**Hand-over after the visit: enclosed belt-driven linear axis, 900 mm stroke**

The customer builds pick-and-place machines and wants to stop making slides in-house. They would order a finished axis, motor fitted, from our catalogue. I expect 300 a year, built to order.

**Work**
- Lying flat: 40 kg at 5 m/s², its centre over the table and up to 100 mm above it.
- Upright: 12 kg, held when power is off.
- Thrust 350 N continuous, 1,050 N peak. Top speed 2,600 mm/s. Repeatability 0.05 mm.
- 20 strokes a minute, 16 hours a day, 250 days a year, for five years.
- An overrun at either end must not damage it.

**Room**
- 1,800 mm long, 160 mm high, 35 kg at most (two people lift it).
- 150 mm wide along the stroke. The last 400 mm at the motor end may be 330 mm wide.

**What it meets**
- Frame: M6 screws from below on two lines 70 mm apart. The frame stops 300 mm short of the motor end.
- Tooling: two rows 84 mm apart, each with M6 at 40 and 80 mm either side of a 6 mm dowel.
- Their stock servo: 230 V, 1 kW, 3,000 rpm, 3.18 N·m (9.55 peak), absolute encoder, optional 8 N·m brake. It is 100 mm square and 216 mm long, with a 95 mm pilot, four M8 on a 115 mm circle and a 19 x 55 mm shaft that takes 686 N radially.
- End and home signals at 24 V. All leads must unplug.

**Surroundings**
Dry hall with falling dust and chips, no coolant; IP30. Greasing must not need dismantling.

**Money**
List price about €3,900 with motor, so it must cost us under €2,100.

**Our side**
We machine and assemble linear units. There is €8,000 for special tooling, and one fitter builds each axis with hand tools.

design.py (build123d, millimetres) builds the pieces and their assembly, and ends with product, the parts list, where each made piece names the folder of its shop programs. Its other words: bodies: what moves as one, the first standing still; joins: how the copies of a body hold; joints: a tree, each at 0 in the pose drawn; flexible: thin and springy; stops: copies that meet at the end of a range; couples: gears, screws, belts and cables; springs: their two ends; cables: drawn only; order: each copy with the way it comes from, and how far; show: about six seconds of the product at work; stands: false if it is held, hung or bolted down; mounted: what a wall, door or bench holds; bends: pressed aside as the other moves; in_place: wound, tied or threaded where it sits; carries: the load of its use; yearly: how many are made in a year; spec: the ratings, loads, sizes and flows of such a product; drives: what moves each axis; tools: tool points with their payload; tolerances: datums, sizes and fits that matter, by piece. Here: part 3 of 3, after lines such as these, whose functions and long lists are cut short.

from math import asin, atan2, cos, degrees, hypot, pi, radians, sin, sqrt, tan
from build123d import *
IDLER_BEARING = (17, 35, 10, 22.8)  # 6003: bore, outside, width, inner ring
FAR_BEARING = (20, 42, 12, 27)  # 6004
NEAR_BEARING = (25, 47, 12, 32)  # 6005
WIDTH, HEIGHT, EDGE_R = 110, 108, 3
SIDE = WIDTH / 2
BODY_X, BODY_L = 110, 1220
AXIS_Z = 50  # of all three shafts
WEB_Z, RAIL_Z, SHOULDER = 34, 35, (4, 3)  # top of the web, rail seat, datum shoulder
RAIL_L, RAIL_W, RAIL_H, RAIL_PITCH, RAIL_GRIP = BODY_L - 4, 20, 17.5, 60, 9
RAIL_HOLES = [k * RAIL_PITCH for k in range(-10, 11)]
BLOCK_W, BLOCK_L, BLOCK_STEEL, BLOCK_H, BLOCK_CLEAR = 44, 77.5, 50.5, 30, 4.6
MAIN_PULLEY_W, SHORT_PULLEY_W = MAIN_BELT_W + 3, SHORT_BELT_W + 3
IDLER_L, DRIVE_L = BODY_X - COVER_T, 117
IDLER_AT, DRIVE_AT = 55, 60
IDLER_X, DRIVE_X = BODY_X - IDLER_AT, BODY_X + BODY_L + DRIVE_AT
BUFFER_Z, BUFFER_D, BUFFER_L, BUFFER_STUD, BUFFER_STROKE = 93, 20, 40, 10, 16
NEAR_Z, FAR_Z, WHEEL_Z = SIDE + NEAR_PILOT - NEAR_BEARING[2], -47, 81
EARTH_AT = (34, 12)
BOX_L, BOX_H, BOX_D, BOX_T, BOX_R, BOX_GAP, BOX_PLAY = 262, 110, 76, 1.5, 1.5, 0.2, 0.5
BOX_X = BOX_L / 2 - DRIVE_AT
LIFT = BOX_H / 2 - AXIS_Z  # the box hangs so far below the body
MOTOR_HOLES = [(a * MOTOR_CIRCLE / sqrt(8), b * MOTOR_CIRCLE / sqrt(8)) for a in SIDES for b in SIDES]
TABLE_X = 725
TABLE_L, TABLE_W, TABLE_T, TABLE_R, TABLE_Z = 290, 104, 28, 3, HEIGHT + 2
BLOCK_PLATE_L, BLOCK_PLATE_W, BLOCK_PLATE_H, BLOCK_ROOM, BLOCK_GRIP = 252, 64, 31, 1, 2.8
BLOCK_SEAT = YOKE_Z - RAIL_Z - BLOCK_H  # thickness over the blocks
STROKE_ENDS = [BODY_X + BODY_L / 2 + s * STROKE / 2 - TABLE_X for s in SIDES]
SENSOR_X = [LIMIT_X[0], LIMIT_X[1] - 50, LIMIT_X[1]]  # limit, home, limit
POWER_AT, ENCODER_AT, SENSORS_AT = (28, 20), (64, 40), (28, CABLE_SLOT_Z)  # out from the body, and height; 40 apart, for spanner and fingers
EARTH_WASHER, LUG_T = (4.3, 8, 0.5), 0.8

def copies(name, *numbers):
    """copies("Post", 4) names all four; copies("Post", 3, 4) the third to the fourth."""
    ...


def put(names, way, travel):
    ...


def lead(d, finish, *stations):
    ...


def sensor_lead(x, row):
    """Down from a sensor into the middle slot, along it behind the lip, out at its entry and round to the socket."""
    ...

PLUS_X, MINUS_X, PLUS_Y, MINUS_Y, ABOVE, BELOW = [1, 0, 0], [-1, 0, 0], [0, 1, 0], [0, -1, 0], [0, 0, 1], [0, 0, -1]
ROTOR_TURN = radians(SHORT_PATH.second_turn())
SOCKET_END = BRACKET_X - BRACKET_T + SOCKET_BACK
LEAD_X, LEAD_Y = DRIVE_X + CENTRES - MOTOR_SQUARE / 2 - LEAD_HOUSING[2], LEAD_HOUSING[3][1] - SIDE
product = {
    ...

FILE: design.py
    # The servo drive with its overload trip, the breaker, the 24 V supply and the safety relay stand in the machine's cabinet.
    # The machine's stop button takes the drive's torque off and drops the brake.
    # Motor: drive output, 230 V three-phase, 6.6 A rated, 20 A peak -> power socket U V W PE -> power lead, 4 x 1.5 mm2.
    # Brake: 24 V 0.8 A from the drive's brake relay -> power socket, poles 5 and 6 -> a 0.75 mm2 pair in the power lead.
    # Encoder: 5 V 0.15 A and RS-485 from the drive -> encoder socket -> shielded encoder lead.
    # Sensors: 24 V 45 mA -> sensor socket (24 V, 0 V, two limits, home) -> three leads of three cores -> the drive's limit and home inputs.
    # Earth: power socket PE -> motor frame, and by a wire of its own to the earth screw in the drive block.
    "cables": [
        lead(9, "orange plastic", ((LEAD_X, LEAD_Y - 7, AXIS_Z - 4), MINUS_X), ((DRIVE_X - 40, SIDE + POWER_AT[0], POWER_AT[1]), MINUS_X),
             ((SOCKET_END, SIDE + POWER_AT[0], POWER_AT[1]), MINUS_X)),
        lead(6, "green plastic", ((LEAD_X, LEAD_Y + 7, AXIS_Z + 4), MINUS_X), ((SOCKET_END, SIDE + ENCODER_AT[0], ENCODER_AT[1]), MINUS_X)),
        *[sensor_lead(x, row) for x, row in zip(SENSOR_X, (-1, 1, 0))],
        lead(3, "#9acd32 plastic", ((SOCKET_END, SIDE + POWER_AT[0] - 5, POWER_AT[1] - 4), PLUS_X), ((BODY_X + BODY_L + EARTH_AT[0] - 14, SIDE + EARTH_WASHER[2] + 2, EARTH_AT[1]), PLUS_X)),
    ],
    "order": [
        {"put": ["Body-1"]},
        put(copies("End dowel", 2), MINUS_X, 12),
        put(copies("End dowel", 3, 4), PLUS_X, 12),
        put(copies("Magnet strip", 2), ABOVE, 5),
        put(copies("Sensor nut", 2)[::-1], MINUS_X, 170),
        put(copies("Sensor nut", 3, 6), PLUS_X, 210),
        put(copies("Bracket nut", 2), PLUS_X, 100),
        put("Rail-1", ABOVE, 80),
        put(copies("Rail screw", len(RAIL_HOLES)), ABOVE, 85),
        # The blocks stand on the rail, which lines them up, when their screws are tightened through the slot.
        put(copies("Guide block", 2)[::-1], MINUS_X, TABLE_X - BODY_X + BLOCK_PLATE_L / 2 + 5),
        {"put": ["Block plate-1"], "path": [[0, 0, 2], [BODY_X - TABLE_X - BLOCK_PLATE_L / 2 - 5, 0, 0]]},
        put(copies("Block screw with thread lock", 8), ABOVE, 55),
        put(copies("Grease channel seal", 2), ABOVE, 40),
        {"group": "drive end", "steps": [
            {"put": ["Drive block-1"]},
            put("Buffer-2", MINUS_X, 15),
            put(copies("Cover pin", 3, 4), PLUS_X, 8),
            put("Gear plate dowel-1", MINUS_Y, 12),
            {"group": "drive pulley", "steps": [
                {"put": ["Drive pulley-1"]},
                put("Pulley flange-3", MINUS_Y, 5),
                put(copies("Flange screw with thread lock", 7, 9), MINUS_Y, 12),
                put("Pulley flange-4", PLUS_Y, 5),
                put(copies("Flange screw with thread lock", 10, 12), PLUS_Y, 12),
            ]},
            put("@drive pulley", PLUS_X, 95),
            {"group": "shaft", "steps": [
                {"put": ["Drive shaft-1"]},
                put(["Near bearing inner ring-1", "Near bearing outer ring-1"], PLUS_Y, 110),
                put("Near spacer-1", PLUS_Y, 100),
                put(copies("Long key", 2), PLUS_X, 10),
            ]},
            put("@shaft", MINUS_Y, 110),
            put("Far spacer-1", PLUS_Y, 35),
            put(["Far bearing inner ring-1", "Far bearing outer ring-1"], PLUS_Y, 25),
            put("Shaft washer-1", PLUS_Y, 12),
            put("Shaft screw with thread lock-1", PLUS_Y, 25),
            put(copies("Pulley set screw with thread lock", 2), PLUS_X, 50),
            put("Bearing cap-1", PLUS_Y, 8),
            put(copies("Bearing cap screw", 3), PLUS_Y, 15),
        ]},
        put("@drive end", PLUS_X, BUFFER_L + 10),
        put(copies("Tie screw", 5, 8), PLUS_X, 140),
        {"group": "idler end", "steps": [
            {"put": ["Idler block-1"]},
            put("Buffer-1", PLUS_X, 15),
            put(copies("Cover pin", 2), MINUS_X, 8),
            {"group": "idler", "steps": [
                {"put": ["Idler pulley-1"]},
                put(["Idler bearing inner ring-1", "Idler bearing outer ring-1"], MINUS_Y, 15),
                put("Pulley flange-1", MINUS_Y, 5),
                put(copies("Flange screw with thread lock", 3), MINUS_Y, 12),
                put("Idler spacer-1", PLUS_Y, 50),
                put(["Idler bearing inner ring-2", "Idler bearing outer ring-2"], PLUS_Y, 15),
                put("Pulley flange-2", PLUS_Y, 5),
                put(copies("Flange screw with thread lock", 4, 6), PLUS_Y, 12),
                put("Idler axle-1", MINUS_Y, 90),
                put("Circlip-1", MINUS_Y, 30),
                put("Circlip-2", PLUS_Y, 30),
            ]},
            put("@idler", MINUS_Y, 110),
            put("Side plate-1", MINUS_Y, 15),
            put(copies("Side plate screw", 4), MINUS_Y, 30),
            put("Side plate-2", PLUS_Y, 15),
            put(copies("Side plate screw", 5, 8), PLUS_Y, 30),
        ]},
        put("@idler end", MINUS_X, BUFFER_L + 10),
        put(copies("Tie screw", 4), MINUS_X, 130),
        # With the idler slack and both end covers off, the belt is led round the pulleys and its ends are laid into the open beds.
        {"put": ["Main belt-1"], "in_place": "threaded"},
        {"group": "yoke", "steps": [
            {"put": ["Yoke-1"]},
            put(copies("Yoke dowel", 2), BELOW, 10),
            put(copies("Table dowel", 2), ABOVE, 15),
            put(copies("Grease feed seal", 2), ABOVE, 10),
        ]},
        put("@yoke", ABOVE, 45),
        put(copies("Yoke screw", 4), ABOVE, 45),
        put(copies("Tension screw with thread lock", 2), MINUS_X, 75),
        put("End cover-1", MINUS_X, 8),
        put(copies("End cover screw", 4), MINUS_X, 15),
        put("End cover-2", PLUS_X, 8),
        put(copies("End cover screw", 5, 8), PLUS_X, 15),
        put("Gear plate-1", MINUS_Y, 60),
        put(copies("Gear plate screw", 4), MINUS_Y, 30),
        put("Reduction pulley-1", MINUS_Y, 60),
        put("Shaft washer-2", MINUS_Y, 12),
        put("Shaft screw with thread lock-2", MINUS_Y, 25),
        put("Pulley set screw with thread lock-3", PLUS_X, 15),
        put("Pulley set screw with thread lock-4", ABOVE, 15),
        put("Motor plate-1", MINUS_Y, 15),
        put("Jack screw with thread lock-1", PLUS_X, 20),
        {"group": "motor", "steps": [
            {"put": ["Servo motor case-1", "Servo motor rotor-1"]},
            put("Short key-1", [cos(ROTOR_TURN), 0, sin(ROTOR_TURN)], 10),
            {"group": "motor pulley", "steps": [
                {"put": ["Motor pulley-1"]},
                put("Pulley collar-1", PLUS_Y, 25),
                put("Clamp ring-1", PLUS_Y, 20),
            ]},
            put("@motor pulley", MINUS_Y, 55),
            put("Clamp ring screw with thread lock-1", [-sin(ROTOR_TURN), 0, cos(ROTOR_TURN)], 30),
        ]},
        put("@motor", PLUS_Y, 75),

        # The motor's screws stay finger-tight until the belt is on and the jack screw has tensioned it.
        *[{"put": [screw], "path": [[0, 47, 0], [0, 0, 25 if y > 0 else -25]]} for screw, (_, y) in zip(copies("Motor screw", 4), MOTOR_HOLES)],
        put("Reduction belt-1", MINUS_Y, 45),
        put("Pulley cap-1", MINUS_Y, 16),
        put("Shaft screw with thread lock-3", MINUS_Y, 30),
        put(copies("Post", 4), MINUS_Y, 50),
        put("Reduction cover-1", MINUS_Y, 80),
        put(copies("Reduction cover screw", 4), MINUS_Y, 12),
        {"group": "table", "steps": [
            {"put": ["Table-1"]},
            put(copies("Slide bar", 2), ABOVE, 15),
            put(copies("Bar screw with thread lock", 4), ABOVE, 20),
            put("Grease nipple-1", MINUS_Y, 12),
            put("Grease nipple-2", PLUS_Y, 12),
        ]},
        put("@table", ABOVE, 25),
        put(copies("Table screw", 4), ABOVE, 60),
        {"put": ["Dust strip-1"], "in_place": "threaded"},
        put(copies("Strip clamp", 2), ABOVE, 8),
        put(copies("Strip clamp screw", 4), ABOVE, 15),
        put(copies("Strip deflector", 2), ABOVE, 32),
        put(copies("Deflector spring", 4), ABOVE, 16),
        put("Table cover-1", ABOVE, 8),
        put(copies("Table cover screw with thread lock", 6), ABOVE, 12),
        put("Sensor flag-1", PLUS_Y, 10),
        put(copies("Flag screw with thread lock", 2), PLUS_Y, 12),
        put(copies("Photo sensor", 3), PLUS_Y, 10),
        put(copies("Sensor screw", 6), PLUS_Y, 12),
        put("Socket bracket-1", PLUS_Y, 10),
        put(copies("Bracket screw", 2), PLUS_Y, 15),
        put(["Power socket-1", "Encoder socket-1", "Sensor socket-1"], MINUS_X, 40),
        put(["Power socket nut-1", *copies("Signal socket nut", 2)], PLUS_X, 38),
        put("Slot cover-1", PLUS_Y, 8),
        put("Earth washer-1", PLUS_Y, 5),
        put("Earth lug-1", PLUS_Y, 5),
        put("Earth screw-1", PLUS_Y, 12),
    ],
    "show": [
        {"move": {"travel": STROKE_ENDS[1]}, "seconds": 1.3},
        {"move": {"travel": STROKE_ENDS[0]}, "seconds": 2},
        {"move": {"travel": -150}, "seconds": 0.9},
        {"move": {"travel": 150}, "seconds": 0.9},
        {"move": {"travel": 0}, "seconds": 0.9},
    ],
    # Bands are about the drawn sizes: that makes the idler's seats P6 on 35, and the drive shaft's journals close to k6.
    "tolerances": {
        "Body": {"general": "ISO 2768-mK", "datums": [[BODY_L / 2, 0, 0], [BODY_L / 2, RAIL_W / 2, RAIL_Z + SHOULDER[1] / 2]],
                 "features": [{"at": [BODY_L / 2, 0, RAIL_Z], "place": 0.05}]},
        "Block plate": {"general": "ISO 2768-mK", "datums": [[0, 0, -BLOCK_SEAT], [0, BLOCK_W / 2, -BLOCK_SEAT - 3]], "features": [{"at": [0, 0, 0], "place": 0.05}]},
        "Drive block": {"general": "ISO 2768-mK", "datums": [[0, 0, HEIGHT - 4], [DRIVE_L / 2, -SIDE, HEIGHT - 10]],
                        "features": [{"at": [DRIVE_AT, y, AXIS_Z], "size": "H7", "position": 0.03, "ra": 0.8} for y in (-SIDE + 5, -FAR_Z - 5)]},
        "Drive shaft": {"general": "ISO 2768-mK", "datums": [[NEAR_BEARING[0] / 2, 0, NEAR_Z + 5], [FAR_BEARING[0] / 2, 0, FAR_Z + 5]],
                        "features": [{"at": [d / 2, 0, z + 5], "size": "js6", "ra": 0.8} for d, z in ((NEAR_BEARING[0], NEAR_Z), (FAR_BEARING[0], FAR_Z))]},
        "Idler pulley": {"general": "ISO 2768-mK", "features": [{"at": [0, 0, z], "size": "JS6", "ra": 0.8} for z in (5, MAIN_PULLEY_W - 5)]},
        "Idler axle": {"general": "ISO 2768-mK", "features": [{"at": [IDLER_BEARING[0] / 2, 0, 0], "size": "h6", "ra": 0.8}]},
    },
    "carries": [{"on": ["Table-1"], "newtons": 400}],
    "stands": False,
    "mounted": ["Body-1"],
    # The 2 mm gap under the table keeps out tools, but not wire.
    "spec": {"size": [DRIVE_X + BOX_X + BOX_L / 2, None, LIFT + TABLE_Z + TABLE_T], "grams": 31300, "volts": 230, "watts": 1000, "ip": 30, "rpm": 3000},
}
